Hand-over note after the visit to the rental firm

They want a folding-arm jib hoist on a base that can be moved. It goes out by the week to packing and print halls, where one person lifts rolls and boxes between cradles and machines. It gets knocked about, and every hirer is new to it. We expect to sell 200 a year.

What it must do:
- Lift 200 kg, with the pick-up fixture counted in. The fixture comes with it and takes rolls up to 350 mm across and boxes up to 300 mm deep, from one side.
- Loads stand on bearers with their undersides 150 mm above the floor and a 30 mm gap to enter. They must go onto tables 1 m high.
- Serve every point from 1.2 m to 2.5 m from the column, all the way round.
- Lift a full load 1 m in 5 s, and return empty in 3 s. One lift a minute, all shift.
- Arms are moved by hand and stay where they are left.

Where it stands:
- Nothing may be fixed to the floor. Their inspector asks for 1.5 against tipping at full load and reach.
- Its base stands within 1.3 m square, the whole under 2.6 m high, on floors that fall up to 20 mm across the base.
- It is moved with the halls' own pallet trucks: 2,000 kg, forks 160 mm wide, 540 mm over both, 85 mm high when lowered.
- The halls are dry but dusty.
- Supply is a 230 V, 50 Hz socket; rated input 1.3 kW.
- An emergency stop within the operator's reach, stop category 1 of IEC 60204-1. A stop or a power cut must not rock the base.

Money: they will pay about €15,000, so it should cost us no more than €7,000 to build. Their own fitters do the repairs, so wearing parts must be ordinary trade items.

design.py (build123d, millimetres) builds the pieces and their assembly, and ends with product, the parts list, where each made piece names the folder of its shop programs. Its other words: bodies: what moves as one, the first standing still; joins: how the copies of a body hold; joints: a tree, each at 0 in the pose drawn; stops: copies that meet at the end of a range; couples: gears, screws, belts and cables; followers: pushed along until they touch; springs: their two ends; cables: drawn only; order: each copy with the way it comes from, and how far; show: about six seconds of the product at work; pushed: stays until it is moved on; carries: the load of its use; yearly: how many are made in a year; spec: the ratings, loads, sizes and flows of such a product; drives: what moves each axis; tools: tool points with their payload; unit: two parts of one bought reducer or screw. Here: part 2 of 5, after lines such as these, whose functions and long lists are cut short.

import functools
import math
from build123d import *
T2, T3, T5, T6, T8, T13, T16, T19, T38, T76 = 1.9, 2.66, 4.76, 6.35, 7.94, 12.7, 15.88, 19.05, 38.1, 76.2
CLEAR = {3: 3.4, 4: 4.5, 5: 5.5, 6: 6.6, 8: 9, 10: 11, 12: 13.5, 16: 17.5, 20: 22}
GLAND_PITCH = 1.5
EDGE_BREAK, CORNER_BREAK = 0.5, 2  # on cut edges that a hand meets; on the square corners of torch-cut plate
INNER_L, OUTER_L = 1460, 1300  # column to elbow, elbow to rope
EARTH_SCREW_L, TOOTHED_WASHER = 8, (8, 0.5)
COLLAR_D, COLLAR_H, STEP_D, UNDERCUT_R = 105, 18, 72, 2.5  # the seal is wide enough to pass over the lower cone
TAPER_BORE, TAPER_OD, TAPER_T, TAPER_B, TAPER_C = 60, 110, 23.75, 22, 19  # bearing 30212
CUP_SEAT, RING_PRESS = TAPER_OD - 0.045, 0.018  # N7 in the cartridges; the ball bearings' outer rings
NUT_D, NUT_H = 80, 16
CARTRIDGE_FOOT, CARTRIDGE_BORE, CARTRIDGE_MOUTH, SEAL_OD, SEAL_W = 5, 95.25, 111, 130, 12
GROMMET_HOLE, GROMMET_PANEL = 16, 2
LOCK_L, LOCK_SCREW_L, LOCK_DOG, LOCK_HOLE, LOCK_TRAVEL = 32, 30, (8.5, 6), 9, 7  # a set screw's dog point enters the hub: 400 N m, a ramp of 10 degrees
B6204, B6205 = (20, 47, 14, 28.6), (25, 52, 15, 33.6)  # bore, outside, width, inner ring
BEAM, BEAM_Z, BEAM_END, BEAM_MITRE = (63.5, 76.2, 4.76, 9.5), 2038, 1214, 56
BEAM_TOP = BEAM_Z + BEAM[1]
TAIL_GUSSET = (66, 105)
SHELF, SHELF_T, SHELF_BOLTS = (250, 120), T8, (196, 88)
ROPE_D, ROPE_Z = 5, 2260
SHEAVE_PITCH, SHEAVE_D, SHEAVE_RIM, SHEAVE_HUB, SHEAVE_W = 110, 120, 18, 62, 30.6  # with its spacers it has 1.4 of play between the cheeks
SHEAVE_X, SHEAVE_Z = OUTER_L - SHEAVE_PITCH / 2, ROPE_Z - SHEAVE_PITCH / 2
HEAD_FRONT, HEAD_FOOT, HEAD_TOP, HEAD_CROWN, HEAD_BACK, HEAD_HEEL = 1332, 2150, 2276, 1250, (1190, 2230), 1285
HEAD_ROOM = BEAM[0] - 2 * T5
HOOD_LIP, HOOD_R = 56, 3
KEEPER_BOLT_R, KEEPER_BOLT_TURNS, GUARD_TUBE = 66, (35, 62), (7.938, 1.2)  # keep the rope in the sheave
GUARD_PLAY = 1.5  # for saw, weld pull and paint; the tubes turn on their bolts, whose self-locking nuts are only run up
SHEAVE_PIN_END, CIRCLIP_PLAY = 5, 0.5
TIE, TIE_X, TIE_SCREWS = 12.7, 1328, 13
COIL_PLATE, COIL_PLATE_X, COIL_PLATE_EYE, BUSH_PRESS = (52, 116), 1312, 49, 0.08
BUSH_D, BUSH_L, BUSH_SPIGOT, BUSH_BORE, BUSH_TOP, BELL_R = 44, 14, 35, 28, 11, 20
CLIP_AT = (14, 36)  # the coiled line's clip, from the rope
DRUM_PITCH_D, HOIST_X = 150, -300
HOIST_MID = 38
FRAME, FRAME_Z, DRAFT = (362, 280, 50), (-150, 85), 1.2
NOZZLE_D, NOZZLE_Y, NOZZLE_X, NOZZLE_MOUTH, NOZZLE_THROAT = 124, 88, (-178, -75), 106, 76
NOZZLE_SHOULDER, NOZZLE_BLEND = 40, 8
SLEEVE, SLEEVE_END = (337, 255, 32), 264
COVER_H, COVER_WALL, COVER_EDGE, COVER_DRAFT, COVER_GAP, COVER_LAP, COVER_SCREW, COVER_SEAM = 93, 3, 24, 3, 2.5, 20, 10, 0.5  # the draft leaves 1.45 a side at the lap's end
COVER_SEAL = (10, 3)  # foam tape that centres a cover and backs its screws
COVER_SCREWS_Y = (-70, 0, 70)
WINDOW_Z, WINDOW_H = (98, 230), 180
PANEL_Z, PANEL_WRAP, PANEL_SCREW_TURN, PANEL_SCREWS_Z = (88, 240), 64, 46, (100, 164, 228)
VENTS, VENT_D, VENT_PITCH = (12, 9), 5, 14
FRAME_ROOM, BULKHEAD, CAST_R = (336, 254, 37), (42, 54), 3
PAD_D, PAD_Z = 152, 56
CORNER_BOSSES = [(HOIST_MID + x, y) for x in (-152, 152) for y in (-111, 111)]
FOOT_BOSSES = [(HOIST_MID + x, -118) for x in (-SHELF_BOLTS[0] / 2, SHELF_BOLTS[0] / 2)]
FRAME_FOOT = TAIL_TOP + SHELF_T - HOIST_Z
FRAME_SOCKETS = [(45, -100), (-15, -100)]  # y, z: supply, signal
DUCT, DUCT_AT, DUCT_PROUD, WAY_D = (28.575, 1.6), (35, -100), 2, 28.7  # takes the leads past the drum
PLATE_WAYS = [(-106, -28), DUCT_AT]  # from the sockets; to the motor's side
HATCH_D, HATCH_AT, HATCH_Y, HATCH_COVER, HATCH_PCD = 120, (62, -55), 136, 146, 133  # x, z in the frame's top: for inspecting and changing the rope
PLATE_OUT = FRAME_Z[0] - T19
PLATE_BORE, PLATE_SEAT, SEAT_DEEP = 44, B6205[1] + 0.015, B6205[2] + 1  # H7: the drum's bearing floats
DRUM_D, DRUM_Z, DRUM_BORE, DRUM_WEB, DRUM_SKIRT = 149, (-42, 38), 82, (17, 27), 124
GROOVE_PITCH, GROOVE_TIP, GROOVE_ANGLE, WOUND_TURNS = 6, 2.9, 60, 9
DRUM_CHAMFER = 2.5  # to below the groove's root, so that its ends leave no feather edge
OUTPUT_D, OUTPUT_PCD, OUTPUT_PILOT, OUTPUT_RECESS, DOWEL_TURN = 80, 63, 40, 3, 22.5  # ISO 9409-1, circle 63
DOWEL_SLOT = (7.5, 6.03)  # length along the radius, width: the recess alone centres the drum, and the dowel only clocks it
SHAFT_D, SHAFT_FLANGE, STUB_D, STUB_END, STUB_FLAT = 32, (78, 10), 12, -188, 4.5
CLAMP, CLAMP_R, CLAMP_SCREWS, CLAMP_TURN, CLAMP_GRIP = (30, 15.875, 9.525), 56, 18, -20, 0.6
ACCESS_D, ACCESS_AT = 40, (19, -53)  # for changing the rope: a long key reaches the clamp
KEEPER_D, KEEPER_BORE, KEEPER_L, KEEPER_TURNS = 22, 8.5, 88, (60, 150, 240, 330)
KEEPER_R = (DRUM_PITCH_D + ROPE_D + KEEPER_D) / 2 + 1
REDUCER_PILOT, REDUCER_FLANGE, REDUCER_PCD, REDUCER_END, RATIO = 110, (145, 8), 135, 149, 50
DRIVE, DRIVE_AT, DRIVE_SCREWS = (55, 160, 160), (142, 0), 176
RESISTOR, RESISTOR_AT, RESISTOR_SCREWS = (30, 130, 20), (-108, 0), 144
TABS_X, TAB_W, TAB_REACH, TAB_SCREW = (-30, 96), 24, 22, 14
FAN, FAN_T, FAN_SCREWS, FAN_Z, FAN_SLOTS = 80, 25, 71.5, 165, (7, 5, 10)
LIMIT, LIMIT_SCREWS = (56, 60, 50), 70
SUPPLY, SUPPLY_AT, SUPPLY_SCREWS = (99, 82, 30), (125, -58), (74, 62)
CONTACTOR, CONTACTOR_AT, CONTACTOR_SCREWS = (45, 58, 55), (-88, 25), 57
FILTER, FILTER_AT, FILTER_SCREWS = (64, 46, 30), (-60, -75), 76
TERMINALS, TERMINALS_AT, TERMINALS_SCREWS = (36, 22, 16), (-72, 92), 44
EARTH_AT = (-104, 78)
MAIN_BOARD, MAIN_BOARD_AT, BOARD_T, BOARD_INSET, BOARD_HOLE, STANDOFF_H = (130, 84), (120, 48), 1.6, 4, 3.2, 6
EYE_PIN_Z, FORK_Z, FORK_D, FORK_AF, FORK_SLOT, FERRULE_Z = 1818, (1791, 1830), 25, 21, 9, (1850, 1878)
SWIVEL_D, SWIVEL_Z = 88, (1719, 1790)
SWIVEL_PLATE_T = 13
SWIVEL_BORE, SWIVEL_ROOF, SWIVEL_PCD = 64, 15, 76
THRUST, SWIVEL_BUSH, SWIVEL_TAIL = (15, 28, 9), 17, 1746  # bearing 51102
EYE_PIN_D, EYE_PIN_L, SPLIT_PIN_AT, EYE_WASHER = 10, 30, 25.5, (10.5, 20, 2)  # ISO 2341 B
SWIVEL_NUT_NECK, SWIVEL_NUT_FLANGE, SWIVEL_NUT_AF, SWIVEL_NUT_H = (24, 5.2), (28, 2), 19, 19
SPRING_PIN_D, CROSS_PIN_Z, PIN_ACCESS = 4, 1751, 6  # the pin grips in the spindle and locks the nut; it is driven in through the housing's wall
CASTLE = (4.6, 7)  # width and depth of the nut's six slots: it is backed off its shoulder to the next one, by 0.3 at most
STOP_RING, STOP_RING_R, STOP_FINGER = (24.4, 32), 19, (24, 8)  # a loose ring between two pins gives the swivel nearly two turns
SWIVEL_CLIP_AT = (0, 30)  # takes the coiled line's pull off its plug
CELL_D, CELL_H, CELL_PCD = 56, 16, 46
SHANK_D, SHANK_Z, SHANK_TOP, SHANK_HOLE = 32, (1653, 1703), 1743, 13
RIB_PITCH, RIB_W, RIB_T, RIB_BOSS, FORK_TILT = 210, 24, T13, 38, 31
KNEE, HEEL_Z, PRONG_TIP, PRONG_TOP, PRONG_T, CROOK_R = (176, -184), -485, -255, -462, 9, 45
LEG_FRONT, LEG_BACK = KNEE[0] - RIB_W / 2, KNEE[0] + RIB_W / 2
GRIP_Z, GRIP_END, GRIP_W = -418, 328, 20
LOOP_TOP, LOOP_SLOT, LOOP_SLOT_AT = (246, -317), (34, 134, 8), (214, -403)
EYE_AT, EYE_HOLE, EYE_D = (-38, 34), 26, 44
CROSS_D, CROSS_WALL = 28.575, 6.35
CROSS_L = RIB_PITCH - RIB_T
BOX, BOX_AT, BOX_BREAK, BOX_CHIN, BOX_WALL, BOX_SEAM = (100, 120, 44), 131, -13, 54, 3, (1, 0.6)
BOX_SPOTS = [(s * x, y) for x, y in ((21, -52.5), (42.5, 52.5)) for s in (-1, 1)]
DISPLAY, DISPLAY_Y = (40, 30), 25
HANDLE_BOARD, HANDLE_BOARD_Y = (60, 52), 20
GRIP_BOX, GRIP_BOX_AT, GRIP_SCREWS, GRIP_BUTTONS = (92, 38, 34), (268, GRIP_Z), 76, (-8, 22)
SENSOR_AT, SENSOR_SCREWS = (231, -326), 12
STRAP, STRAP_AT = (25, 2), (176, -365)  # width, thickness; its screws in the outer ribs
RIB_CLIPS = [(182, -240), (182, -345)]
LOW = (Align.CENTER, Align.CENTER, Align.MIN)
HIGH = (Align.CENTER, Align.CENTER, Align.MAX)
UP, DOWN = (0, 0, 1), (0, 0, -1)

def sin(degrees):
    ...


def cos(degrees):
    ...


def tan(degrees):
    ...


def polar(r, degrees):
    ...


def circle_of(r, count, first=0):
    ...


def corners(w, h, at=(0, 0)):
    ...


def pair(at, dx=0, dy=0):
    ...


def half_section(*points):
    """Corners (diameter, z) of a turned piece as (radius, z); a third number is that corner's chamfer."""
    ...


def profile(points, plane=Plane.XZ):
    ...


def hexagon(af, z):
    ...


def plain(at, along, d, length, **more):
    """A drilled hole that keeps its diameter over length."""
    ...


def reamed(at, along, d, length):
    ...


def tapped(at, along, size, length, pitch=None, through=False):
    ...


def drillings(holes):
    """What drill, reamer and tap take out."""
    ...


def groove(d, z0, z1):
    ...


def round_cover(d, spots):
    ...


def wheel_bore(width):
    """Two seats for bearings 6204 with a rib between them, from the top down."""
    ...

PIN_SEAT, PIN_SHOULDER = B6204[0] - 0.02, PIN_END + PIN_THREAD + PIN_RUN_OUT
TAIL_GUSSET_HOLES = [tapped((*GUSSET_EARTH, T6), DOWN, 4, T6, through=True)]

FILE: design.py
def make_tail_gusset():
    reach, high = TAIL_GUSSET
    with BuildPart() as gusset:
        extrude(profile([(8, 0), (reach, 0), (reach, 10), (10, high), (0, high), (0, 8)], Plane.XY), T6)
        add(drillings(TAIL_GUSSET_HOLES), mode=Mode.SUBTRACT)
    return gusset.part


def make_hoist_shelf():
    with BuildPart() as shelf:
        with BuildSketch():
            RectangleRounded(*SHELF, 10)
            with GridLocations(*SHELF_BOLTS, 2, 2):
                Circle(CLEAR[12] / 2, mode=Mode.SUBTRACT)
        extrude(amount=SHELF_T)
    return shelf.part


CHEEK_HOLES = [reamed((0, 0, T5), DOWN, B6204[0], T5)]


def make_cheek():
    """About the sheave's axis."""
    edge = [(BEAM_END, BEAM_Z), (HEAD_HEEL, HEAD_FOOT), (HEAD_FRONT, HEAD_FOOT), (HEAD_FRONT, HEAD_TOP), (HEAD_CROWN, HEAD_TOP), HEAD_BACK, (BEAM_END - BEAM[1] * tan(BEAM_MITRE), BEAM_TOP)]
    with BuildPart() as cheek:
        with BuildSketch() as flat:
            Polygon(*[(x - SHEAVE_X, z - SHEAVE_Z) for x, z in edge], align=None)
            fillet(flat.vertices().group_by(Axis.Y)[-1].sort_by(Axis.X)[-1], HOOD_R)
            with Locations(*[polar(KEEPER_BOLT_R, a) for a in KEEPER_BOLT_TURNS]):
                Circle(CLEAR[5] / 2, mode=Mode.SUBTRACT)
        extrude(amount=T5)
        add(drillings(CHEEK_HOLES), mode=Mode.SUBTRACT)
    return cheek.part


def make_head_hood():
    """Its top lies on z = 0 and runs back along -x; the lip hangs down at x = 0."""
    top = HEAD_FRONT - HEAD_CROWN
    with BuildPart() as hood:
        with BuildSketch(Plane.XZ) as side:
            Polygon((-top, 0), (0, 0), (0, -HOOD_LIP), (T3, -HOOD_LIP), (T3, T3), (-top, T3), align=None)
            fillet(side.vertices().sort_by_distance((0, 0))[0], HOOD_R)
            fillet(side.vertices().sort_by_distance((T3, T3))[0], HOOD_R + T3)
        extrude(amount=BEAM[0] / 2, both=True)
    return hood.part


TIE_HOLES = [tapped((0, s * TIE_SCREWS, 0), UP, 6, TIE, through=True) for s in (-1, 1)]


def make_head_tie():
    with BuildPart() as tie:
        Box(TIE, HEAD_ROOM, TIE, align=LOW)
        add(drillings(TIE_HOLES), mode=Mode.SUBTRACT)
    return tie.part


COIL_PLATE_HOLES, BUSH_SEAT = [tapped((*CLIP_AT, T6), DOWN, 4, T6, through=True)], BUSH_SPIGOT - BUSH_PRESS


def make_coil_plate(stock=0.0):
    """About the rope; with stock in the bush's seat."""
    with BuildPart() as plate:
        with BuildSketch():
            with Locations((COIL_PLATE_X - OUTER_L, 0)):
                RectangleRounded(*COIL_PLATE, 16)
            Circle(COIL_PLATE_EYE / 2)
            Circle(BUSH_SEAT / 2 - stock, mode=Mode.SUBTRACT)
            with Locations(*pair((TIE_X - OUTER_L, 0), dy=2 * TIE_SCREWS)):
                Circle(CLEAR[6] / 2, mode=Mode.SUBTRACT)
        extrude(amount=T6)
        add(drillings(COIL_PLATE_HOLES), mode=Mode.SUBTRACT)
    return plate.part


ROPE_BUSH = half_section((BUSH_BORE, -BUSH_L), (BUSH_D, -BUSH_L, 0.5), (BUSH_D, 0), (BUSH_SPIGOT, 0), (BUSH_SPIGOT, BUSH_TOP, 0.5), (BUSH_BORE, BUSH_TOP))
BUSH_GROOVE = (33, T6 + CIRCLIP_PLAY, T6 + CIRCLIP_PLAY + 1.6)  # DIN 471, for a shaft of 35


def make_rope_bush():
    with BuildPart() as bush:
        revolve(profile(ROPE_BUSH), Axis.Z)
        with BuildSketch(Plane.XZ):
            Rectangle(BUSH_D / 2, BUSH_L, align=(Align.MIN, Align.MAX))
            with Locations((BUSH_BORE / 2 + BELL_R, 0)):
                Circle(BELL_R, mode=Mode.SUBTRACT)
        revolve(axis=Axis.Z, mode=Mode.SUBTRACT)
        revolve(groove(*BUSH_GROOVE), Axis.Z, mode=Mode.SUBTRACT)
    return bush.part


GUARD_TUBE_L = round(HEAD_ROOM - GUARD_PLAY, 1)


def make_guard_tube():
    d, wall = GUARD_TUBE
    with BuildPart() as tube:
        Cylinder(d / 2, GUARD_TUBE_L)
        Cylinder(d / 2 - wall, GUARD_TUBE_L, mode=Mode.SUBTRACT)
    return tube.part


SHEAVE_STEP = (SHEAVE_W - SHEAVE_RIM) / 2
SHEAVE = half_section((SHEAVE_HUB, 0, 1), (SHEAVE_HUB, SHEAVE_STEP), (SHEAVE_D, SHEAVE_STEP, 1), (SHEAVE_D, SHEAVE_W - SHEAVE_STEP, 1), (SHEAVE_HUB, SHEAVE_W - SHEAVE_STEP), (SHEAVE_HUB, SHEAVE_W, 1), *wheel_bore(SHEAVE_W))
SHEAVE_GROOVE_R, SHEAVE_FLANK = 2.7, 22.5  # ISO 4308: 0.54 of the rope, flanks 45 degrees apart


def make_sheave():
    centre, rim, mid = (SHEAVE_PITCH - ROPE_D) / 2 + SHEAVE_GROOVE_R, SHEAVE_D / 2 + 1, SHEAVE_W / 2
    r, w = centre - SHEAVE_GROOVE_R * sin(SHEAVE_FLANK), SHEAVE_GROOVE_R * cos(SHEAVE_FLANK)
    mouth = w + (rim - r) * tan(SHEAVE_FLANK)
    with BuildPart() as sheave:
        revolve(profile(SHEAVE), Axis.Z)
        with BuildSketch(Plane.XZ):
            with BuildLine():
                Polyline((r, mid - w), (rim, mid - mouth), (rim, mid + mouth), (r, mid + w))
                ThreePointArc((r, mid + w), (centre - SHEAVE_GROOVE_R, mid), (r, mid - w))
            make_face()
        revolve(axis=Axis.Z, mode=Mode.SUBTRACT)
    return sheave.part


CIRCLIP_T, CIRCLIP_SLOT = 1.2, 1.3  # DIN 471, for shafts of 20 and 25
SHEAVE_PIN_HALF = BEAM[0] / 2 + SHEAVE_PIN_END
SHEAVE_PIN = half_section((0, -SHEAVE_PIN_HALF), (PIN_SEAT, -SHEAVE_PIN_HALF, 1), (PIN_SEAT, SHEAVE_PIN_HALF, 1), (0, SHEAVE_PIN_HALF))
CIRCLIP_AT = BEAM[0] / 2 + CIRCLIP_PLAY
SHEAVE_PIN_GROOVES = [(19, CIRCLIP_AT, CIRCLIP_AT + CIRCLIP_SLOT), (19, -CIRCLIP_AT - CIRCLIP_SLOT, -CIRCLIP_AT)]


def make_sheave_pin():
    with BuildPart() as pin:
        revolve(profile(SHEAVE_PIN), Axis.Z)
        for slot in SHEAVE_PIN_GROOVES:
            revolve(groove(*slot), Axis.Z, mode=Mode.SUBTRACT)
    return pin.part


# ---------------------------------------------------------------- hoist

def rounded(size, z, grow=0):
    """A section of the hoist's body."""
    with BuildSketch(Plane.XY.offset(z)) as sketch:
        with Locations((HOIST_MID, 0)):
            RectangleRounded(size[0] + 2 * grow, size[1] + 2 * grow, size[2] + grow)
    return sketch.sketch


NOZZLE_AXIS = Axis((0, NOZZLE_Y, 0), (1, 0, 0))
FRAME_FRONT = HOIST_MID - FRAME[0] / 2
FRAME_OUT = (-cos(DRAFT), 0, -sin(DRAFT))  # the front wall's normal at the sockets
FRAME_SOCKET_SPOTS = [(FRAME_FRONT - z * tan(DRAFT), y, z) for y, z in FRAME_SOCKETS]
HATCH, HATCH_SPOTS, HATCH_RECESS = Plane((HATCH_AT[0], HATCH_Y, HATCH_AT[1]), (1, 0, 0), (0, 1, 0)), circle_of(HATCH_PCD / 2, 4, 45), HATCH_COVER + 1
HATCH_WALL = HATCH_Y - FRAME_ROOM[1] / 2
HATCH_HOLES = [tapped(HATCH.from_local_coords(p), (0, -1, 0), 4, HATCH_WALL, through=True) for p in HATCH_SPOTS]
REDUCER_SPOTS = circle_of(REDUCER_PCD / 2, 8, 22.5)
KEEPER_SPOTS = [polar(KEEPER_R, a) for a in KEEPER_TURNS]
TAB_SPOTS = [(x, s * (SLEEVE[1] / 2 - TAB_SCREW)) for x in TABS_X for s in (-1, 1)]
DRIVE_SPOTS, RESISTOR_SPOTS = pair(DRIVE_AT, dy=DRIVE_SCREWS), pair(RESISTOR_AT, dy=RESISTOR_SCREWS)
FOOT_BOLT_SPOTS = [(x, s * SHELF_BOLTS[1] / 2) for x, _ in FOOT_BOSSES for s in (-1, 1)]
REDUCER_SEAT = REDUCER_PILOT + 0.04
FOOT_CHANNEL = SHELF[1] + 8
PAD_HOLES = [tapped((*p, PAD_Z), DOWN, 5, PAD_Z - BULKHEAD[0], through=True) for p in REDUCER_SPOTS]
RIM_HOLES = [tapped((*p, FRAME_Z[0]), UP, 8, 20) for p in CORNER_BOSSES] + [reamed((*p, FRAME_Z[0]), UP, 6, 12) for p in FOOT_BOSSES]
FRAME_FOOT_HOLES = [tapped((x, FRAME_FOOT, z), (0, 1, 0), 12, 22) for x, z in FOOT_BOLT_SPOTS]
FRAME_JIG_HOLES = [
    *[tapped((*p, BULKHEAD[1]), DOWN, size, BULKHEAD[1] - BULKHEAD[0], through=True) for size, spots in ((8, KEEPER_SPOTS), (5, TAB_SPOTS + DRIVE_SPOTS + RESISTOR_SPOTS)) for p in spots],
    *[tapped(p, [-v for v in FRAME_OUT], 16, 12, GLAND_PITCH, True) for p in FRAME_SOCKET_SPOTS],
]


def about_nozzle(*points):
    """A half section (diameter, x) about the rope nozzle's axis."""
    return profile([(x, NOZZLE_Y + d / 2) for d, x in points], Plane.XY)


def frame_body(stock=0):
    """The casting's outside, parted at z = 0, with stock on the rim and the reducer's pad."""
    front, back = NOZZLE_X
    with BuildPart() as recess:
        extrude(rounded(SLEEVE, BULKHEAD[1], 1.5), FRAME_Z[1], taper=-1.5)
        fillet(recess.edges().group_by(Axis.Z)[0], CAST_R)
    with BuildSketch() as nozzle:
        add(about_nozzle((0, front), (NOZZLE_MOUTH + 6, front), (NOZZLE_D, front + 4), (NOZZLE_D, back), (NOZZLE_D - 44, back + 50), (0, back + 52)))
        fillet(nozzle.vertices().sort_by_distance((back, NOZZLE_Y + NOZZLE_D / 2))[0], NOZZLE_SHOULDER)
    with BuildPart() as body:
        extrude(rounded(FRAME, 0), FRAME_Z[1], taper=DRAFT)
        extrude(rounded(FRAME, 0), FRAME_Z[0] - stock, taper=DRAFT)
        revolve(nozzle.sketch, NOZZLE_AXIS)
        fillet(body.edges(Select.NEW), NOZZLE_BLEND)
        add(recess.part, mode=Mode.SUBTRACT)
        with Locations((0, 0, BULKHEAD[1])):
            Cone(PAD_D / 2 + PAD_Z - BULKHEAD[1], PAD_D / 2 - stock, PAD_Z - BULKHEAD[1] + stock, align=LOW)
    return body.part


def frame_room(beyond=0):
    """The drum's room and the rope's way out, reaching beyond the casting."""
    front = NOZZLE_X[0]
    with BuildSketch(Plane.XY.offset(BULKHEAD[0])) as section:
        with Locations((HOIST_MID, 0)):
            RectangleRounded(*FRAME_ROOM)
        sharp = section.vertices()
        with Locations(*CORNER_BOSSES):
            Circle(11, mode=Mode.SUBTRACT)
        with Locations(*FOOT_BOSSES):
            Circle(14, mode=Mode.SUBTRACT)
        fillet([v for v in section.vertices() if min(v.distance_to(s) for s in sharp) > 0.01], 4)
    with BuildPart() as room:
        extrude(section.sketch, FRAME_Z[0] - BULKHEAD[0] - beyond)
        fillet(room.edges().group_by(Axis.Z)[-1], CAST_R)
        revolve(about_nozzle((0, front - beyond), (NOZZLE_MOUTH, front - beyond), (NOZZLE_MOUTH, front + 22), (NOZZLE_THROAT, front + 30), (NOZZLE_THROAT, front + 40),
                             (NOZZLE_THROAT + 6, front + 48), (NOZZLE_THROAT + 6, NOZZLE_X[1] - 12), (NOZZLE_THROAT - 10, NOZZLE_X[1]), (0, NOZZLE_X[1])), NOZZLE_AXIS)
    return room.part


def make_hoist_frame():
    with BuildPart() as frame:
        add(frame_body())
        add(frame_room(1), mode=Mode.SUBTRACT)
        with Locations((0, 0, BULKHEAD[0] - 1)):
            Cylinder(REDUCER_SEAT / 2, 20, align=LOW, mode=Mode.SUBTRACT)
            with Locations(DUCT_AT):
                Cylinder(WAY_D / 2, 20, align=LOW, mode=Mode.SUBTRACT)
        with Locations((HOIST_MID, FRAME_FOOT, 0)):
            Box(FRAME[0], 10, FOOT_CHANNEL, align=(Align.CENTER, Align.MAX, Align.CENTER), mode=Mode.SUBTRACT)
        with Locations(HATCH):
            Cylinder(HATCH_RECESS / 2, 10, align=LOW, mode=Mode.SUBTRACT)
            Cylinder(HATCH_D / 2, HATCH_WALL + 1, align=HIGH, mode=Mode.SUBTRACT)
        add(drillings(PAD_HOLES + RIM_HOLES + FRAME_FOOT_HOLES + FRAME_JIG_HOLES + HATCH_HOLES), mode=Mode.SUBTRACT)
    return frame.part


def make_hatch_cover():
    return round_cover(HATCH_COVER, HATCH_SPOTS)


DUCT_Z = (PLATE_OUT - DUCT_PROUD, BULKHEAD[1] + DUCT_PROUD)


def make_cable_duct():
    d, wall = DUCT
    return ring(d - 2 * wall, d, *DUCT_Z)


def cover_screws(z):
    """Place and outward way of the screws round a cover."""
    return [((HOIST_MID + s * SLEEVE[0] / 2, y, z), (s, 0, 0)) for s in (-1, 1) for y in COVER_SCREWS_Y]


def inward(way):
    return tuple(-v for v in way)


SUPPLY_SPOTS, SUPPLY_SINK_D, SUPPLY_SINK = corners(*SUPPLY_SCREWS, SUPPLY_AT), 6.5, T19 - 13.5
MAIN_BOARD_SPOTS = corners(MAIN_BOARD[0] - 2 * BOARD_INSET, MAIN_BOARD[1] - 2 * BOARD_INSET, MAIN_BOARD_AT)
GEAR_SPOTS = pair((0, 0), LIMIT_SCREWS) + pair(CONTACTOR_AT, CONTACTOR_SCREWS) + pair(FILTER_AT, FILTER_SCREWS) + pair(TERMINALS_AT, TERMINALS_SCREWS) + [EARTH_AT]
PLATE_DOWELS = [reamed((*p, 0), DOWN, 6.03, 9) for p in FOOT_BOSSES]
PLATE_HOLES = [
    *[plain((*p, 0), DOWN, CLEAR[8], T19) for p in CORNER_BOSSES],
    *[plain((*p, 0), DOWN, CLEAR[3], T19) for p in SUPPLY_SPOTS],
    *[tapped((*p, -T19), UP, 3, 8) for p in MAIN_BOARD_SPOTS],
    *[tapped((*p, -T19), UP, 4, 11) for p in GEAR_SPOTS],
    *[tapped(p, inward(way), 4, 9) for p, way in cover_screws(-COVER_SEAM - COVER_SCREW)],
]


def make_end_plate():
    """Its inner face lies on z = 0."""
    with BuildPart() as plate:
        extrude(rounded(SLEEVE, 0), -T19)
        CounterBoreHole(PLATE_BORE / 2, PLATE_SEAT / 2, SEAT_DEEP)
        with Locations(ACCESS_AT):
            Hole(ACCESS_D / 2)
        with Locations(*PLATE_WAYS):
            Hole(WAY_D / 2)
        with Locations(*SUPPLY_SPOTS):
            Cylinder(SUPPLY_SINK_D / 2, SUPPLY_SINK, align=HIGH, mode=Mode.SUBTRACT)
        add(drillings(PLATE_DOWELS + PLATE_HOLES), mode=Mode.SUBTRACT)
    return plate.part


def cover_body(wall=0, below=0):
    """The cover's outside, or its inside with wall; the rim lies on z = 0."""
    grow = COVER_GAP + COVER_WALL - wall + below * tan(COVER_DRAFT)
    with BuildPart() as body:
        extrude(rounded(SLEEVE, -below, grow), COVER_H - wall + below, taper=COVER_DRAFT)
        fillet(body.edges().group_by(Axis.Z)[-1], COVER_EDGE - wall)
    return body.part


COVER_SEAT = COVER_GAP + COVER_WALL - 0.15  # from the sleeve to the screws' heads
COVER_HOLES = [plain(Vector(p) + Vector(way) * COVER_SEAT, inward(way), CLEAR[5], COVER_SEAT) for p, way in cover_screws(COVER_SCREW)]  # wide, for the forming's scatter


def make_end_cover():
    with BuildPart() as cover:
        add(cover_body())
        add(cover_body(COVER_WALL, 1), mode=Mode.SUBTRACT)
        add(drillings(COVER_HOLES), mode=Mode.SUBTRACT)
    return cover.part


def make_cover_seal():
    """At its free thickness: the cover squeezes it by a third."""
    wide, thick = COVER_SEAL
    with BuildPart() as tape:
        extrude(rounded(SLEEVE, COVER_SCREW, thick), wide / 2, both=True)
        extrude(rounded(SLEEVE, COVER_SCREW), wide / 2, both=True, mode=Mode.SUBTRACT)
        with Locations(*[Plane(p, z_dir=way) for p, way in cover_screws(COVER_SCREW)]):
            Cylinder(CLEAR[4] / 2, thick, align=LOW, mode=Mode.SUBTRACT)
    return tape.part


SLEEVE_FRONT, SLEEVE_BACK, SLEEVE_FLAT = HOIST_MID - SLEEVE[0] / 2, HOIST_MID + SLEEVE[0] / 2, SLEEVE[1] / 2 - SLEEVE[2]
SLEEVE_START, TAB_R = BULKHEAD[1] + 2 * T2, T2
MOTOR_COVER_Z, FAN_WALL = SLEEVE_END - COVER_LAP, Plane.YZ.shift_origin((0, 0, FAN_Z)).offset(SLEEVE_BACK)
PANEL_SCREWS = [((SLEEVE_FRONT + SLEEVE[2] * (1 - cos(PANEL_SCREW_TURN)), s * (SLEEVE_FLAT + SLEEVE[2] * sin(PANEL_SCREW_TURN)), z), (-cos(PANEL_SCREW_TURN), s * sin(PANEL_SCREW_TURN), 0)) for s in (-1, 1) for z in PANEL_SCREWS_Z]
CLINCH_NUTS, CLINCH_HOLE = cover_screws(MOTOR_COVER_Z + COVER_SCREW), 5.4
SLEEVE_HOLES = [plain(p, inward(way), d, T2) for d, spots in ((CLINCH_HOLE, CLINCH_NUTS), (CLEAR[4], PANEL_SCREWS)) for p, way in spots]
PANEL_HOLES = [plain(Vector(p) + Vector(way) * T2, inward(way), CLEAR[4], T2) for p, way in PANEL_SCREWS]


def fan_grille():
    """Slots and screw holes about the fan's axis; y lies along the drum."""
    count, width, pitch = FAN_SLOTS
    with BuildSketch() as grille:
        for x in [(k - (count - 1) / 2) * pitch for k in range(count)]:
            with Locations((x, 0)):
                SlotOverall(round(2 * math.sqrt((FAN / 2 - 3) ** 2 - x * x)), width, rotation=90)
        with GridLocations(FAN_SCREWS, FAN_SCREWS, 2, 2):
            Circle(CLEAR[4] / 2)
    return grille.sketch


def make_motor_sleeve():
    top, inner = SLEEVE[1] / 2, BULKHEAD[1] + T2
    with BuildSketch(Plane.YZ) as tab:
        Polygon((top, SLEEVE_START + 1), (top - T2, SLEEVE_START + 1), (top - T2, inner), (top - TAB_REACH, inner), (top - TAB_REACH, BULKHEAD[1]), (top, BULKHEAD[1]), align=None)
        fillet(tab.vertices().sort_by_distance((top - T2, inner))[0], TAB_R)
        fillet(tab.vertices().sort_by_distance((top, BULKHEAD[1]))[0], TAB_R + T2)
    with BuildPart() as sleeve:
        extrude(rounded(SLEEVE, SLEEVE_START), SLEEVE_END - SLEEVE_START)
        extrude(rounded(SLEEVE, SLEEVE_START, -T2), SLEEVE_END - SLEEVE_START, mode=Mode.SUBTRACT)
        for x in TABS_X:
            for side in (tab.sketch, tab.sketch.mirror(Plane.XZ)):
                extrude(Pos(x, 0, 0) * side, TAB_W / 2, both=True)
        with Locations(*[(*p, BULKHEAD[1]) for p in TAB_SPOTS]):
            Cylinder(CLEAR[5] / 2, T2, align=LOW, mode=Mode.SUBTRACT)
        with BuildSketch(Plane.YZ.offset(SLEEVE_FRONT)):
            with Locations((0, sum(WINDOW_Z) / 2)):
                RectangleRounded(WINDOW_H, WINDOW_Z[1] - WINDOW_Z[0], 6)
        extrude(amount=T2, mode=Mode.SUBTRACT)
        extrude(FAN_WALL * fan_grille(), -T2, mode=Mode.SUBTRACT)
        back = sleeve.faces().sort_by(Axis.X)[-1]
        chamfer([edge for slot in back.inner_wires() if len(slot.edges()) > 1 for edge in slot.edges()], EDGE_BREAK)
        add(drillings(SLEEVE_HOLES), mode=Mode.SUBTRACT)
    return sleeve.part


def make_vent_panel():
    r = SLEEVE[2] + T2 / 2
    x = SLEEVE_FRONT + SLEEVE[2]
    with BuildPart() as panel:
        with BuildSketch(Plane.XY.offset(PANEL_Z[0])):
            with Locations((x - r, 0)):
                Rectangle(T2, 2 * SLEEVE_FLAT)
            for s in (-1, 1):
                with BuildLine():
                    outer = CenterArc((x, s * SLEEVE_FLAT), r + T2 / 2, 180, -s * PANEL_WRAP)
                    inner = CenterArc((x, s * SLEEVE_FLAT), r - T2 / 2, 180, -s * PANEL_WRAP)
                    Line(outer @ 0, inner @ 0)
                    Line(outer @ 1, inner @ 1)
                make_face()
        extrude(amount=PANEL_Z[1] - PANEL_Z[0])
        with BuildSketch(Plane.YZ.offset(SLEEVE_FRONT)):
            with Locations((0, sum(PANEL_Z) / 2)):
                with GridLocations(VENT_PITCH, VENT_PITCH, *VENTS):
                    Circle(VENT_D / 2)
        extrude(amount=-T2, mode=Mode.SUBTRACT)
        add(drillings(PANEL_HOLES), mode=Mode.SUBTRACT)
    return panel.part


DRUM_RECESS = DRUM_WEB[1] + OUTPUT_RECESS
DRUM = half_section((DRUM_BORE, DRUM_Z[0], 1), (DRUM_D, DRUM_Z[0], DRUM_CHAMFER), (DRUM_D, DRUM_Z[1], DRUM_CHAMFER), (DRUM_SKIRT, DRUM_Z[1], 1), (DRUM_SKIRT, DRUM_RECESS), (OUTPUT_D + 0.04, DRUM_RECESS, 0.5),
                    (OUTPUT_D + 0.04, DRUM_WEB[1]), (OUTPUT_PILOT, DRUM_WEB[1]), (OUTPUT_PILOT, DRUM_WEB[0]), (DRUM_BORE, DRUM_WEB[0]))
OUTPUT_SPOTS, DOWEL_SPOT = circle_of(OUTPUT_PCD / 2, 8), polar(OUTPUT_PCD / 2, DOWEL_TURN)
CLAMP_SPOTS = [polar(CLAMP_R + s * CLAMP_SCREWS / 2, CLAMP_TURN) for s in (-1, 1)]
WEB_HOLES = [plain((*p, DRUM_WEB[1]), DOWN, CLEAR[6], DRUM_WEB[1] - DRUM_WEB[0]) for p in OUTPUT_SPOTS]
DRUM_HOLES = [tapped((*p, DRUM_Z[0]), UP, 6, 13) for p in CLAMP_SPOTS]
GROOVE_ROOT, GROOVE_TURN = DRUM_PITCH_D - ROPE_D, 90  # the groove runs out of the clamp's face at the top


def dowel_slot():
    with BuildSketch(Plane.XY.offset(DRUM_WEB[1])) as slot:
        with Locations(DOWEL_SPOT):
            SlotOverall(*DOWEL_SLOT, rotation=DOWEL_TURN)
    return slot.sketch


def make_drum():
    root, deep = GROOVE_ROOT / 2, (DRUM_D - GROOVE_ROOT) / 2 + 0.3
    flare = GROOVE_TIP / 2 + deep * tan(GROOVE_ANGLE / 2)
    section = profile([(root, -GROOVE_TIP / 2), (root + deep, -flare), (root + deep, flare), (root, GROOVE_TIP / 2)])
    turn = Solid.sweep(section.face(), Helix(GROOVE_PITCH, GROOVE_PITCH, root), is_frenet=True)
    with BuildPart() as drum:
        revolve(profile(DRUM), Axis.Z)
        extrude(dowel_slot(), DRUM_WEB[0] - DRUM_WEB[1], mode=Mode.SUBTRACT)
        for k in range(-1, round((DRUM_Z[1] - DRUM_Z[0]) / GROOVE_PITCH) + 1):
            add(Pos(0, 0, DRUM_Z[0] + k * GROOVE_PITCH) * Rot(0, 0, GROOVE_TURN) * turn, mode=Mode.SUBTRACT, clean=False)
        add(drillings(WEB_HOLES + DRUM_HOLES), mode=Mode.SUBTRACT, clean=False)
    return drum.part


SHAFT_BACK, JOURNAL_END, JOURNAL_D = DRUM_WEB[0] - SHAFT_FLANGE[1], PLATE_OUT + 0.5, B6205[0] + 0.012  # m5
CENTRE_D = 4  # the tailstock's centre hole
DRUM_SHAFT = half_section((0, STUB_END + CENTRE_D / 2 / tan(30)), (CENTRE_D, STUB_END), (STUB_D - 0.04, STUB_END, 0.5), (STUB_D - 0.04, JOURNAL_END), (JOURNAL_D, JOURNAL_END, 0.5), (JOURNAL_D, FRAME_Z[0]), (SHAFT_D, FRAME_Z[0], 0.5), (SHAFT_D, SHAFT_BACK, 3),
                          (SHAFT_FLANGE[0], SHAFT_BACK, 0.5), (SHAFT_FLANGE[0], DRUM_WEB[0], 0.5), (OUTPUT_PILOT - 0.04, DRUM_WEB[0]), (OUTPUT_PILOT - 0.04, DRUM_WEB[1] - 2, 1), (0, DRUM_WEB[1] - 2))
SHAFT_GROOVE = (23.9, FRAME_Z[0] - B6205[2] - CIRCLIP_SLOT, FRAME_Z[0] - B6205[2])
SHAFT_HOLES = [plain((*p, DRUM_WEB[0]), DOWN, CLEAR[6], SHAFT_FLANGE[1]) for p in OUTPUT_SPOTS]
FLAT_L = 17


def make_drum_shaft():
    with BuildPart() as shaft:
        revolve(profile(DRUM_SHAFT), Axis.Z)
        revolve(groove(*SHAFT_GROOVE), Axis.Z, mode=Mode.SUBTRACT)
        with Locations((STUB_FLAT, 0, STUB_END)):
            Box(STUB_D, STUB_D, FLAT_L, align=(Align.MIN, Align.CENTER, Align.MIN), mode=Mode.SUBTRACT)  # drives the limit switch
        add(drillings(SHAFT_HOLES), mode=Mode.SUBTRACT)
    return shaft.part


CLAMP_HOLES = [plain((*p, 0), UP, CLEAR[6], CLAMP[2]) for p in pair((0, 0), CLAMP_SCREWS)]
CLAMP_SLOT = 5.556


def make_rope_clamp():
    with BuildPart() as clamp:
        Box(*CLAMP, align=LOW)
        Box(CLAMP_SLOT, CLAMP[1], ROPE_D - CLAMP_GRIP, align=LOW, mode=Mode.SUBTRACT)  # shallower than the rope, which it squeezes
        add(drillings(CLAMP_HOLES), mode=Mode.SUBTRACT)
    return clamp.part


ROPE_KEEPER = half_section((KEEPER_BORE, 0), (KEEPER_D, 0), (KEEPER_D, KEEPER_L, 1), (KEEPER_BORE, KEEPER_L))


def make_rope_keeper():
    with BuildPart() as keeper:
        revolve(profile(ROPE_KEEPER), Axis.Z)
    return keeper.part


def board(size):
    with BuildPart() as pcb:
        with BuildSketch():
            Rectangle(*size)
            with GridLocations(size[0] - 2 * BOARD_INSET, size[1] - 2 * BOARD_INSET, 2, 2):
                Circle(BOARD_HOLE / 2, mode=Mode.SUBTRACT)
        extrude(amount=BOARD_T)
    return pcb.part


def make_main_board():
    return board(MAIN_BOARD)


def make_handle_board():
    return board(HANDLE_BOARD)


# ---------------------------------------------------------------- swivel

SWIVEL_H = SWIVEL_Z[1] - SWIVEL_Z[0]
THRUST_Z = SWIVEL_Z[1] - SWIVEL_ROOF - THRUST[2]
FORK_ROOT = 12  # the slot's floor above the fork's shoulder
FORK_H = FORK_Z[1] - FORK_Z[0]
SWIVEL_SPINDLE = half_section((0, SWIVEL_TAIL - FORK_Z[0]), (12, SWIVEL_TAIL - FORK_Z[0], 1.2), (12, THRUST_Z - FORK_Z[0]), (THRUST[0] - 0.04, THRUST_Z - FORK_Z[0], 0.4), (THRUST[0] - 0.04, 0), (FORK_D, 0, 0.5), (FORK_D, FORK_H, 1), (0, FORK_H))
SWIVEL_RELIEF = (9.5, THRUST_Z - FORK_Z[0] - 3, THRUST_Z - FORK_Z[0])
FORK_HOLES = [plain((0, FORK_AF / 2, EYE_PIN_Z - FORK_Z[0]), (0, -1, 0), EYE_PIN_D + 0.2, FORK_AF), plain((0, 6, CROSS_PIN_Z - FORK_Z[0]), (0, -1, 0), SPRING_PIN_D, 12)]


def make_swivel_spindle():
    with BuildPart() as spindle:
        revolve(profile(SWIVEL_SPINDLE), Axis.Z)
        revolve(groove(*SWIVEL_RELIEF), Axis.Z, mode=Mode.SUBTRACT)
        with Locations((0, 0, FORK_ROOT)):
            Box(FORK_D, FORK_SLOT, FORK_H, align=LOW, mode=Mode.SUBTRACT)
            with Locations(*pair((0, 0), dy=FORK_AF + FORK_D)):
                Box(FORK_D, FORK_D, FORK_H, align=LOW, mode=Mode.SUBTRACT)
        add(drillings(FORK_HOLES), mode=Mode.SUBTRACT)
    return spindle.part

SWIVEL_NUT_HEX = SWIVEL_NUT_NECK[1] + SWIVEL_NUT_FLANGE[1]  # below the nut's top
SWIVEL_NUT = half_section((0, -SWIVEL_NUT_H), (SWIVEL_NUT_FLANGE[0], -SWIVEL_NUT_H), (SWIVEL_NUT_FLANGE[0], -SWIVEL_NUT_NECK[1]), (SWIVEL_NUT_NECK[0], -SWIVEL_NUT_NECK[1]), (SWIVEL_NUT_NECK[0], 0, 0.4), (0, 0))
SWIVEL_NUT_HOLES, CASTLE_TURNS = [tapped((0, 0, 0), DOWN, 12, SWIVEL_NUT_H, through=True)], (30, 90, 150)


def make_swivel_nut():
    """A castle nut: its top carries the thrust bearing, and its neck the stop ring."""
    with BuildPart() as part:
        revolve(profile(SWIVEL_NUT), Axis.Z)
        split(bisect_by=Plane.XY.offset(-SWIVEL_NUT_HEX))
        extrude(hexagon(SWIVEL_NUT_AF, -SWIVEL_NUT_H), SWIVEL_NUT_H - SWIVEL_NUT_HEX)
        add(drillings(SWIVEL_NUT_HOLES), mode=Mode.SUBTRACT)
        with Locations(*[Location((0, 0, -SWIVEL_NUT_H), (0, 0, turn)) for turn in CASTLE_TURNS]):
            Box(SWIVEL_NUT_FLANGE[0], *CASTLE, align=LOW, mode=Mode.SUBTRACT)
    return part.part


STOP_RING_HOLES = [plain((0, STOP_RING_R, T5), DOWN, SPRING_PIN_D, T5)]


def make_stop_ring():
    """The housing's pin takes its finger along, until the finger's own pin meets the nut's."""
    with BuildPart() as part:
        with BuildSketch():
            Circle(STOP_RING[1] / 2)
            Rectangle(STOP_FINGER[1], STOP_FINGER[0], align=(Align.CENTER, Align.MIN))
            Circle(STOP_RING[0] / 2, mode=Mode.SUBTRACT)
        extrude(amount=T5)
        add(drillings(STOP_RING_HOLES), mode=Mode.SUBTRACT)
    return part.part


SWIVEL_DEEP, THRUST_SEAT, THRUST_SUNK = SWIVEL_H - SWIVEL_ROOF, THRUST[1] - RING_PRESS, 3
SWIVEL_HOUSING = half_section((SWIVEL_BORE, 0, 0.5), (SWIVEL_D, 0), (SWIVEL_D, SWIVEL_H, 8), (SWIVEL_BUSH, SWIVEL_H, 0.5), (SWIVEL_BUSH, SWIVEL_DEEP),
                              (THRUST_SEAT, SWIVEL_DEEP), (THRUST_SEAT, SWIVEL_DEEP - THRUST_SUNK, 0.4), (SWIVEL_BORE, SWIVEL_DEEP - THRUST_SUNK))
SWIVEL_SPOTS, CELL_SPOTS, CELL_LEAD = circle_of(SWIVEL_PCD / 2, 6), circle_of(CELL_PCD / 2, 4, 45), (0, -CELL_PCD / 2)
SWIVEL_HOLES = [
    *[tapped((*p, 0), UP, 5, 15) for p in SWIVEL_SPOTS],
    *[plain((s * SWIVEL_D / 2, 0, CROSS_PIN_Z - SWIVEL_Z[0]), (-s, 0, 0), PIN_ACCESS, (SWIVEL_D - SWIVEL_BORE) / 2) for s in (-1, 1)],
    plain((STOP_RING_R, 0, SWIVEL_H), DOWN, SPRING_PIN_D, SWIVEL_ROOF + THRUST_SUNK),
]
SWIVEL_PLATE = half_section((SHANK_HOLE, -SWIVEL_PLATE_T), (SWIVEL_D, -SWIVEL_PLATE_T, 1), (SWIVEL_D, 0), (SWIVEL_BORE - 0.1, 0), (SWIVEL_BORE - 0.1, 2, 0.5), (SHANK_HOLE, 2))
SWIVEL_PLATE_HOLES = [
    *[plain((*p, -SWIVEL_PLATE_T), UP, d, SWIVEL_PLATE_T + 2) for d, spots in ((CLEAR[5], SWIVEL_SPOTS), (CLEAR[4], CELL_SPOTS), (6, [CELL_LEAD])) for p in spots],
    tapped((*SWIVEL_CLIP_AT, -SWIVEL_PLATE_T), UP, 4, 8),
]


def make_swivel_housing():
    with BuildPart() as housing:
        revolve(profile(SWIVEL_HOUSING), Axis.Z)
        add(drillings(SWIVEL_HOLES), mode=Mode.SUBTRACT)
    return housing.part


def make_swivel_plate():
    with BuildPart() as plate:
        revolve(profile(SWIVEL_PLATE), Axis.Z)
        add(drillings(SWIVEL_PLATE_HOLES), mode=Mode.SUBTRACT)
    return plate.part


# ---------------------------------------------------------------- fixture

def bar(a, b, width):
    """The corners of a strip from a to b."""
    a, b = Vector(a), Vector(b)
    side = (b - a).normalized().rotate(Axis.Z, 90) * width / 2
    return [(p.X, p.Y) for p in (a - side, b - side, b + side, a + side)]


def rib(middle, holes):
    grip_top, grip_under = GRIP_Z + GRIP_W / 2, GRIP_Z - GRIP_W / 2
    if middle:
        back = [(LOOP_TOP[0], HEEL_Z), LOOP_TOP, (LEG_BACK, LOOP_TOP[1])]
        blends = [(back[0], 5), (back[1], 5), (back[2], 30)]
    else:
        back = [(LEG_BACK, HEEL_Z), (LEG_BACK, grip_under), (GRIP_END, grip_under), (GRIP_END, grip_top), (LEG_BACK, grip_top)]
        blends = [(back[0], 3), (back[1], 12), (back[2], 5), (back[3], 5), (back[4], 25)]
    front = [(LEG_FRONT, PRONG_TOP), (PRONG_TIP, PRONG_TOP), (PRONG_TIP, PRONG_TOP - PRONG_T), (LEG_FRONT - CROOK_R, HEEL_Z)]
    with BuildPart() as plate:
        with BuildSketch() as flat:
            Polygon(*front, *back, (LEG_BACK, KNEE[1]), (LEG_FRONT, KNEE[1]), align=None)
            for corner, r in blends + [(front[0], CROOK_R), (front[1], 4), (front[2], 4)]:
                fillet(flat.vertices().sort_by_distance(corner)[0], r)
            Polygon(*bar((0, 0), KNEE, RIB_W), align=None)
            with Locations((0, 0), KNEE):
                Circle(RIB_BOSS / 2)
            if middle:
                Polygon(*bar((0, 0), EYE_AT, RIB_W + 8), align=None)
                with Locations(EYE_AT):
                    Circle(EYE_D / 2)
                    Circle(EYE_HOLE / 2, mode=Mode.SUBTRACT)
                with Locations(LOOP_SLOT_AT):
                    RectangleRounded(*LOOP_SLOT, mode=Mode.SUBTRACT)
        extrude(amount=RIB_T)
        chamfer(plate.faces().filter_by(Axis.Z).edges(), EDGE_BREAK)
        if holes:
            add(drillings(holes), mode=Mode.SUBTRACT)
    return plate.part


GRIP_SPOTS = pair(GRIP_BOX_AT, GRIP_SCREWS)
PLAIN_RIB_HOLES = [tapped((*STRAP_AT, RIB_T), DOWN, 5, RIB_T, through=True)]
SWITCH_RIB_HOLES = PLAIN_RIB_HOLES + [plain((*p, RIB_T), DOWN, CLEAR[4], RIB_T) for p in GRIP_SPOTS] + [tapped((*p, RIB_T), DOWN, 4, RIB_T, through=True) for p in RIB_CLIPS]
MIDDLE_RIB_HOLES = [tapped((*p, RIB_T), DOWN, 3, RIB_T, through=True) for p in pair(SENSOR_AT, SENSOR_SCREWS)]


def make_plain_rib():
    return rib(False, PLAIN_RIB_HOLES)


def make_switch_rib():
    return rib(False, SWITCH_RIB_HOLES)


def make_middle_rib():
    return rib(True, MIDDLE_RIB_HOLES)


CROSS_HOLES = [plain((CROSS_D / 2, 0, CROSS_L / 2), (-1, 0, 0), 3, CROSS_WALL)]  # vent


def make_cross_tube():
    with BuildPart() as tube:
        Cylinder(CROSS_D / 2, CROSS_L, align=LOW)
        Cylinder(CROSS_D / 2 - CROSS_WALL, CROSS_L, align=LOW, mode=Mode.SUBTRACT)
        add(drillings(CROSS_HOLES), mode=Mode.SUBTRACT)
    return tube.part


HANDLE_BOARD_SPOTS = corners(HANDLE_BOARD[0] - 2 * BOARD_INSET, HANDLE_BOARD[1] - 2 * BOARD_INSET, (0, HANDLE_BOARD_Y))
INSERT_D, INSERT_L = 5, 8
STOP_PLANE = Plane((0, -34, BOX[2]), (1, 0, 0), UP)
BOX_BUTTONS = [Plane((-37, -2, BOX[2]), (1, 0, 0), UP), Plane((37, -2, BOX[2]), (1, 0, 0), UP), Plane((-BOX[0] / 2, 16, 26), (0, 1, 0), (-1, 0, 0))]
SOCKET_PLANE = Plane((-18, BOX[1] / 2, 26), (1, 0, 0), (0, 1, 0))
BOX_GLANDS, CELL_SOCKET_AT, SMALL_GLAND_HOLE = [(-26, -28), (26, -28)], (37, 22), 12.3  # sensor and grip; the load cell's lead unplugs with the fixture
BOX_PLATE_HOLES = [tapped((*p, T6), DOWN, 3, T6, through=True) for p in HANDLE_BOARD_SPOTS] + [tapped((*p, T6), DOWN, d, T6, GLAND_PITCH, True) for d, spots in ((12, BOX_GLANDS), (16, [CELL_SOCKET_AT])) for p in spots]
GRIP_GLAND = Plane((-GRIP_BOX[0] / 2, 5, GRIP_BOX[2] / 2 + 3), UP, (-1, 0, 0))
GRIP_BUTTON_PLANES = [Plane((x, GRIP_BOX[1] / 2, GRIP_BOX[2] / 2), (1, 0, 0), (0, 1, 0)) for x in GRIP_BUTTONS]
GRIP_BOX_SPOTS = pair((0, 0), GRIP_SCREWS)


def box_outline(wall=0):
    """Square above the break, tapering to the chin below it."""
    side = [(BOX_CHIN / 2, -BOX[1] / 2), (BOX[0] / 2, BOX_BREAK), (BOX[0] / 2, BOX[1] / 2)]
    with BuildSketch() as outline:
        Polygon(*side, *[(-x, y) for x, y in side[::-1]], align=None)
        fillet(outline.vertices(), 5)
        if wall:
            offset(amount=-wall)
    return outline.sketch


def make_box_plate():
    with BuildPart() as plate:
        with BuildSketch():
            add(box_outline())
            with Locations(*BOX_SPOTS):
                Circle(CLEAR[4] / 2, mode=Mode.SUBTRACT)
        extrude(amount=T6)
        add(drillings(BOX_PLATE_HOLES), mode=Mode.SUBTRACT)
    return plate.part


def make_control_box():
    wide, deep = BOX_SEAM
    with BuildPart() as case:
        extrude(box_outline(), BOX[2])
        fillet(case.edges().group_by(Axis.Z)[-1], 3)
        extrude(box_outline(BOX_WALL), BOX[2] - BOX_WALL, mode=Mode.SUBTRACT)
        with BuildSketch(Plane.XZ.offset(-BOX_BREAK - 2 * wide)):  # the seam at the break
            Rectangle(BOX[0] + 2, 2 * BOX[2] + 2)
            RectangleRounded(BOX[0] - 2 * deep, 2 * (BOX[2] - deep), 3 - deep, mode=Mode.SUBTRACT)
        extrude(amount=wide / 2, both=True, mode=Mode.SUBTRACT)
        with Locations(*BOX_SPOTS):
            Box(10, 10, 16, align=LOW)
            Cylinder(INSERT_D / 2, INSERT_L + 4, align=LOW, mode=Mode.SUBTRACT)
        with Locations((0, DISPLAY_Y, BOX[2])):
            Box(DISPLAY[0] + 0.6, DISPLAY[1] + 0.6, 2 * BOX_WALL, mode=Mode.SUBTRACT)
        with Locations(*BOX_BUTTONS):
            Cylinder(6.15, 2 * BOX_WALL, mode=Mode.SUBTRACT)
        with Locations(STOP_PLANE, SOCKET_PLANE):
            Cylinder(8.15, 2 * BOX_WALL + 1, mode=Mode.SUBTRACT)
    return case.part


def make_grip_box():
    with BuildPart() as case:
        Box(*GRIP_BOX, align=LOW)
        fillet(case.edges() - case.edges().group_by(Axis.Z)[0], 3)
        Box(GRIP_BOX[0] - 2 * BOX_WALL, GRIP_BOX[1] - 2 * BOX_WALL, GRIP_BOX[2] - BOX_WALL, align=LOW, mode=Mode.SUBTRACT)
        with Locations(*GRIP_BOX_SPOTS):
            Box(11, 10, 10, align=LOW)
            Cylinder(INSERT_D / 2, 10, align=LOW, mode=Mode.SUBTRACT)
        with Locations(*GRIP_BUTTON_PLANES, GRIP_GLAND):
            Cylinder(SMALL_GLAND_HOLE / 2, 2 * BOX_WALL, mode=Mode.SUBTRACT)
    return case.part


def make_grip_lid():
    with BuildPart() as lid:
        with BuildSketch():
            RectangleRounded(GRIP_BOX[0], GRIP_BOX[1], 3)
            with Locations(*GRIP_BOX_SPOTS):
                Circle(CLEAR[4] / 2, mode=Mode.SUBTRACT)
        extrude(amount=T3)
    return lid.part


# ---------------------------------------------------------------- standard parts

AF = {4: 7, 5: 8, 12: 18, 16: 24}
HEADS = {  # diameter, height, key
    "ISO4762": {3: (5.5, 3, 2.5), 4: (7, 4, 3), 5: (8.5, 5, 4), 6: (10, 6, 5), 8: (13, 8, 6), 10: (16, 10, 8), 12: (18, 12, 10), 16: (24, 16, 14), 20: (30, 20, 17)},
    "ISO7380": {4: (7.6, 2.2, 2.5)},
    "ISO4017": {10: (16, 6.4, 0), 12: (18, 7.5, 0)},
}
NUTS = {"ISO4032": {16: 14.8}, "ISO4035": {12: 6, 16: 8}, "ISO10511": {4: 3.2, 5: 4.7}}


@functools.cache
def screw(standard, d, length):
    across, high, key = HEADS[standard][d]
    head = {"ISO4762": [(across, 0), (across, high, 0.1 * high), (0, high)], "ISO7380": [(across, 0), (across, 0.15 * high), (0.8 * across, 0.65 * high), (0.5 * across, high), (0, high)], "ISO4017": [(d, 0), (0, 0)]}[standard]
    shank = [(0, -length), (d, -length, min(0.6, 0.12 * d))] + [(d, 0)] * bool(key)
    with BuildPart() as part:
        revolve(profile(half_section(*shank, *head)), Axis.Z)
        if key:
            extrude(hexagon(key, high), -0.55 * high, mode=Mode.SUBTRACT)
        else:
            extrude(hexagon(across, 0), high)
    return part.part


@functools.cache
def nut(standard, d):
    high = NUTS[standard][d]
    with BuildPart() as part:
        extrude(hexagon(AF[d], 0), high)
        if standard == "ISO10511":
            Cylinder(0.47 * AF[d], high + max(1.8, 0.3 * d), align=LOW)
        Hole(d / 2)
    return part.part


def ring(bore, outside, z0, z1):
    with BuildPart() as part:
        revolve(profile(half_section((bore, z0), (outside, z0), (outside, z1), (bore, z1))), Axis.Z)
    return part.part


def turned(*points):
    with BuildPart() as part:
        revolve(profile(half_section(*points)), Axis.Z)
    return part.part


@functools.cache
def dowel(d, length):
    return turned((0, 0), (d, 0, 0.1 * d), (d, length, 0.1 * d), (0, length))


@functools.cache
def spring_pin(length):
    with BuildPart() as pin:
        revolve(profile(half_section((0.6 * SPRING_PIN_D, -length), (SPRING_PIN_D, -length, 0.4), (SPRING_PIN_D, 0, 0.4), (0.6 * SPRING_PIN_D, 0))), Axis.Z)
        Box(0.5, SPRING_PIN_D, length, align=(Align.CENTER, Align.MAX, Align.MAX), mode=Mode.SUBTRACT)
    return pin.part


def make_lock_screw():
    """Its dog point ends on z = 0."""
    with BuildPart() as part:
        revolve(profile(half_section((0, 0), (LOCK_DOG[0], 0, 0.5), LOCK_DOG, (12, LOCK_DOG[1], 1), (12, LOCK_SCREW_L, 1), (0, LOCK_SCREW_L))), Axis.Z)
        extrude(hexagon(6, LOCK_SCREW_L), -8, mode=Mode.SUBTRACT)
    return part.part


def make_earth_screw():
    """Its captive toothed washer lies on z = 0."""
    across, thick = TOOTHED_WASHER
    with BuildPart() as part:
        with BuildSketch():
            Circle(across / 2)
            with PolarLocations(across / 2, 10):
                Rectangle(2, 0.8, mode=Mode.SUBTRACT)
        extrude(amount=thick)
        add(Pos(0, 0, thick) * screw("ISO4762", 4, EARTH_SCREW_L))
    return part.part


def make_eye_pin():
    with BuildPart() as pin:
        revolve(profile(half_section((0, -EYE_PIN_L), (EYE_PIN_D, -EYE_PIN_L, 1), (EYE_PIN_D, 0), (18, 0), (18, 4, 1), (0, 4))), Axis.Z)
        with Locations(Location((0, 0, -SPLIT_PIN_AT), (90, 0, 0))):
            Cylinder(1.6, 2 * EYE_PIN_D, mode=Mode.SUBTRACT)
    return pin.part


def make_split_pin():
    """Its eye's foot lies on z = 0; the legs are opened behind the pin."""
    with BuildPart() as pin:
        with BuildSketch(Plane.XZ):
            with Locations((0, 2.5)):
                Circle(2.9)
                Circle(1.6, mode=Mode.SUBTRACT)
            for s in (-1, 1):
                Polygon(*bar((s * 0.7, 0.5), (s * 0.7, -EYE_PIN_D - 1.5), 1.3), align=None)
                Polygon(*bar((s * 0.7, -EYE_PIN_D - 1), (s * 7.5, -EYE_PIN_D - 5), 1.3), align=None)
            with Locations((0, 2.5)):
                Rectangle(0.3, 2 * EYE_PIN_D, align=(Align.CENTER, Align.MAX), mode=Mode.SUBTRACT)
        extrude(amount=1.4, both=True)
        add(ring(2.9, 5, -EYE_PIN_D - 0.3, 0), mode=Mode.SUBTRACT)
    return pin.part


def make_clinch_nut():
    return turned((4, -0.9), (CLINCH_HOLE, -0.9), (CLINCH_HOLE, 0), (7.9, 0), (7.9, 2), (4, 2))


def ball_bearing(size):
    """Inner and outer ring."""
    bore, outside, width, inner = size
    return ring(bore, inner, 0, width), turned((inner + 0.1, 0.3), (outside - 7, 0.3), (outside - 7, 0), (outside, 0, 0.3), (outside, width, 0.3), (outside - 7, width), (outside - 7, width - 0.3), (inner + 0.1, width - 0.3))


TAPER_ROLLER, TAPER_ROLLERS, TAPER_ANGLE, TAPER_LEAN, TAPER_APEX, TAPER_REACH = 11.8, 19, 14.93, 13.13, -170.17, 187.15


def make_taper_cup():
    with BuildPart() as cup:
        Cylinder(TAPER_OD / 2, TAPER_C, align=LOW)
        fillet(cup.edges().filter_by(GeomType.CIRCLE).sort_by(Axis.Z)[0], 1.5)
        Cone(0.04 - TAPER_APEX * tan(TAPER_ANGLE), 0.04 + (TAPER_C - TAPER_APEX) * tan(TAPER_ANGLE), TAPER_C, align=LOW, mode=Mode.SUBTRACT)
    return cup.part


def make_taper_cone():
    half, long = TAPER_ANGLE - TAPER_LEAN, 0.68 * TAPER_B
    low, high = TAPER_T - 0.87 * TAPER_B, TAPER_T - 0.19 * TAPER_B  # the raceway lies between two ribs
    d_low, d_high = [2 * (z - TAPER_APEX) * tan(TAPER_LEAN - half) + 0.1 for z in (low, high)]
    cage, flare = (TAPER_BORE + TAPER_OD) / 4 + 0.2 * TAPER_ROLLER, 0.41 * TAPER_B * tan(TAPER_LEAN)
    with BuildPart() as cone:
        with Locations((0, 0, (low + high) / 2)):
            Cone(cage - flare, cage + flare, 0.82 * TAPER_B)
            Cone(cage - flare - 1.4, cage + flare - 1.4, 0.82 * TAPER_B, mode=Mode.SUBTRACT)
        with Locations(*[Rot(0, 0, 360 * k / TAPER_ROLLERS) * Pos(0, 0, TAPER_APEX) * Rot(0, TAPER_LEAN, 0) * Pos(0, 0, TAPER_REACH) for k in range(TAPER_ROLLERS)]):
            Cone((TAPER_REACH - long / 2) * tan(half), (TAPER_REACH + long / 2) * tan(half), long)
        revolve(profile(half_section((TAPER_BORE, TAPER_T - TAPER_B), (d_low + 2.8, TAPER_T - TAPER_B), (d_low + 2.8, low), (d_low, low), (d_high, high), (d_high + 8.2, high), (d_high + 8.2, TAPER_T), (TAPER_BORE, TAPER_T, 2))), Axis.Z)
    return cone.part


def make_pivot_seal():
    lip = [(7, 3.4), (6, 5), (9.5, 7.5), (7, 11.4), (5.5, 11.4), (0, 8.6), (5, 3.4), (5.3, 0)]
    return turned((SEAL_OD, 0, 0.7), (SEAL_OD, SEAL_W, 0.7), (SEAL_OD - 5.5, SEAL_W), (SEAL_OD - 5.5, 3.4), *[(COLLAR_D + d, z) for d, z in lip])


def make_lock_nut():
    with BuildPart() as part:
        revolve(profile(half_section((TAPER_BORE, 0), (NUT_D - 7, 0), (NUT_D, 2), (NUT_D, NUT_H - 5), (NUT_D - 7, NUT_H - 5), (NUT_D - 7, NUT_H, 1.5), (TAPER_BORE, NUT_H))), Axis.Z)
        with PolarLocations(NUT_D / 2, 4):
            Box(6, 7, NUT_H, align=LOW, mode=Mode.SUBTRACT)
    return part.part


THRUST_WASHER, THRUST_BALL, THRUST_PITCH = 3.2, 2.38, (THRUST[0] + THRUST[1]) / 2


def thrust_washer(bore, outside, z, race):
    with BuildPart() as washer:
        revolve(profile(half_section((bore, z), (outside, z, 0.5), (outside, z + THRUST_WASHER, 0.5), (bore, z + THRUST_WASHER))), Axis.Z)
        with Locations((0, 0, THRUST[2] / 2)):
            Torus(THRUST_PITCH / 2, race, mode=Mode.SUBTRACT)
    return washer.part


def make_thrust_shaft_washer():
    return thrust_washer(THRUST[0], THRUST[1], THRUST[2] - THRUST_WASHER, THRUST_BALL + 0.02)


def make_thrust_housing_washer():
    """With the cage and its balls."""
    with BuildPart() as washer:
        add(thrust_washer(THRUST[0] + 1, THRUST[1], 0, THRUST_BALL - 0.1))
        add(ring(THRUST_PITCH - 5.5, THRUST_PITCH + 5.5, THRUST[2] / 2 - 0.8, THRUST[2] / 2 + 0.8))
        with Locations(*[(*p, THRUST[2] / 2) for p in circle_of(THRUST_PITCH / 2, 12, 15)]):
            Sphere(THRUST_BALL)
    return washer.part


def circlip(groove_d, wide, thick=CIRCLIP_T):
    with BuildPart() as clip:
        with BuildSketch():
            with Locations((0, 0.2 * wide)):
                Circle(groove_d / 2 + 0.8 * wide)
            with Locations(*pair((0, -groove_d / 2 - 1), 7.6)):
                Circle(2.6)
                Circle(1, mode=Mode.SUBTRACT)
            Circle(groove_d / 2, mode=Mode.SUBTRACT)
            Rectangle(3.6, groove_d, align=(Align.CENTER, Align.MAX), mode=Mode.SUBTRACT)
        extrude(amount=thick)
    return clip.part


@functools.cache
def gland(d):
    af, body, high, bore = {16: (19, 21.2, 25, 10), 12: (15, 16.7, 22, 6.5)}[d]
    with BuildPart() as part:
        revolve(profile(half_section((0, -8), (d, -8), (d, 0), (d - 0.8, 1), (d - 0.8, 5.5), (body, 5.5), (body, high - 5), (d - 0.8, high), (0, high))), Axis.Z)
        extrude(hexagon(af, 0), 3.5)
        Hole(bore / 2)
    return part.part


def make_grommet():
    return turned((9, 2), (21, 2, 0.7), (21, 0), (GROMMET_HOLE, 0), (GROMMET_HOLE, -GROMMET_PANEL), (18, -GROMMET_PANEL), (18, -GROMMET_PANEL - 1), (14, -GROMMET_PANEL - 4), (9, -GROMMET_PANEL - 4))
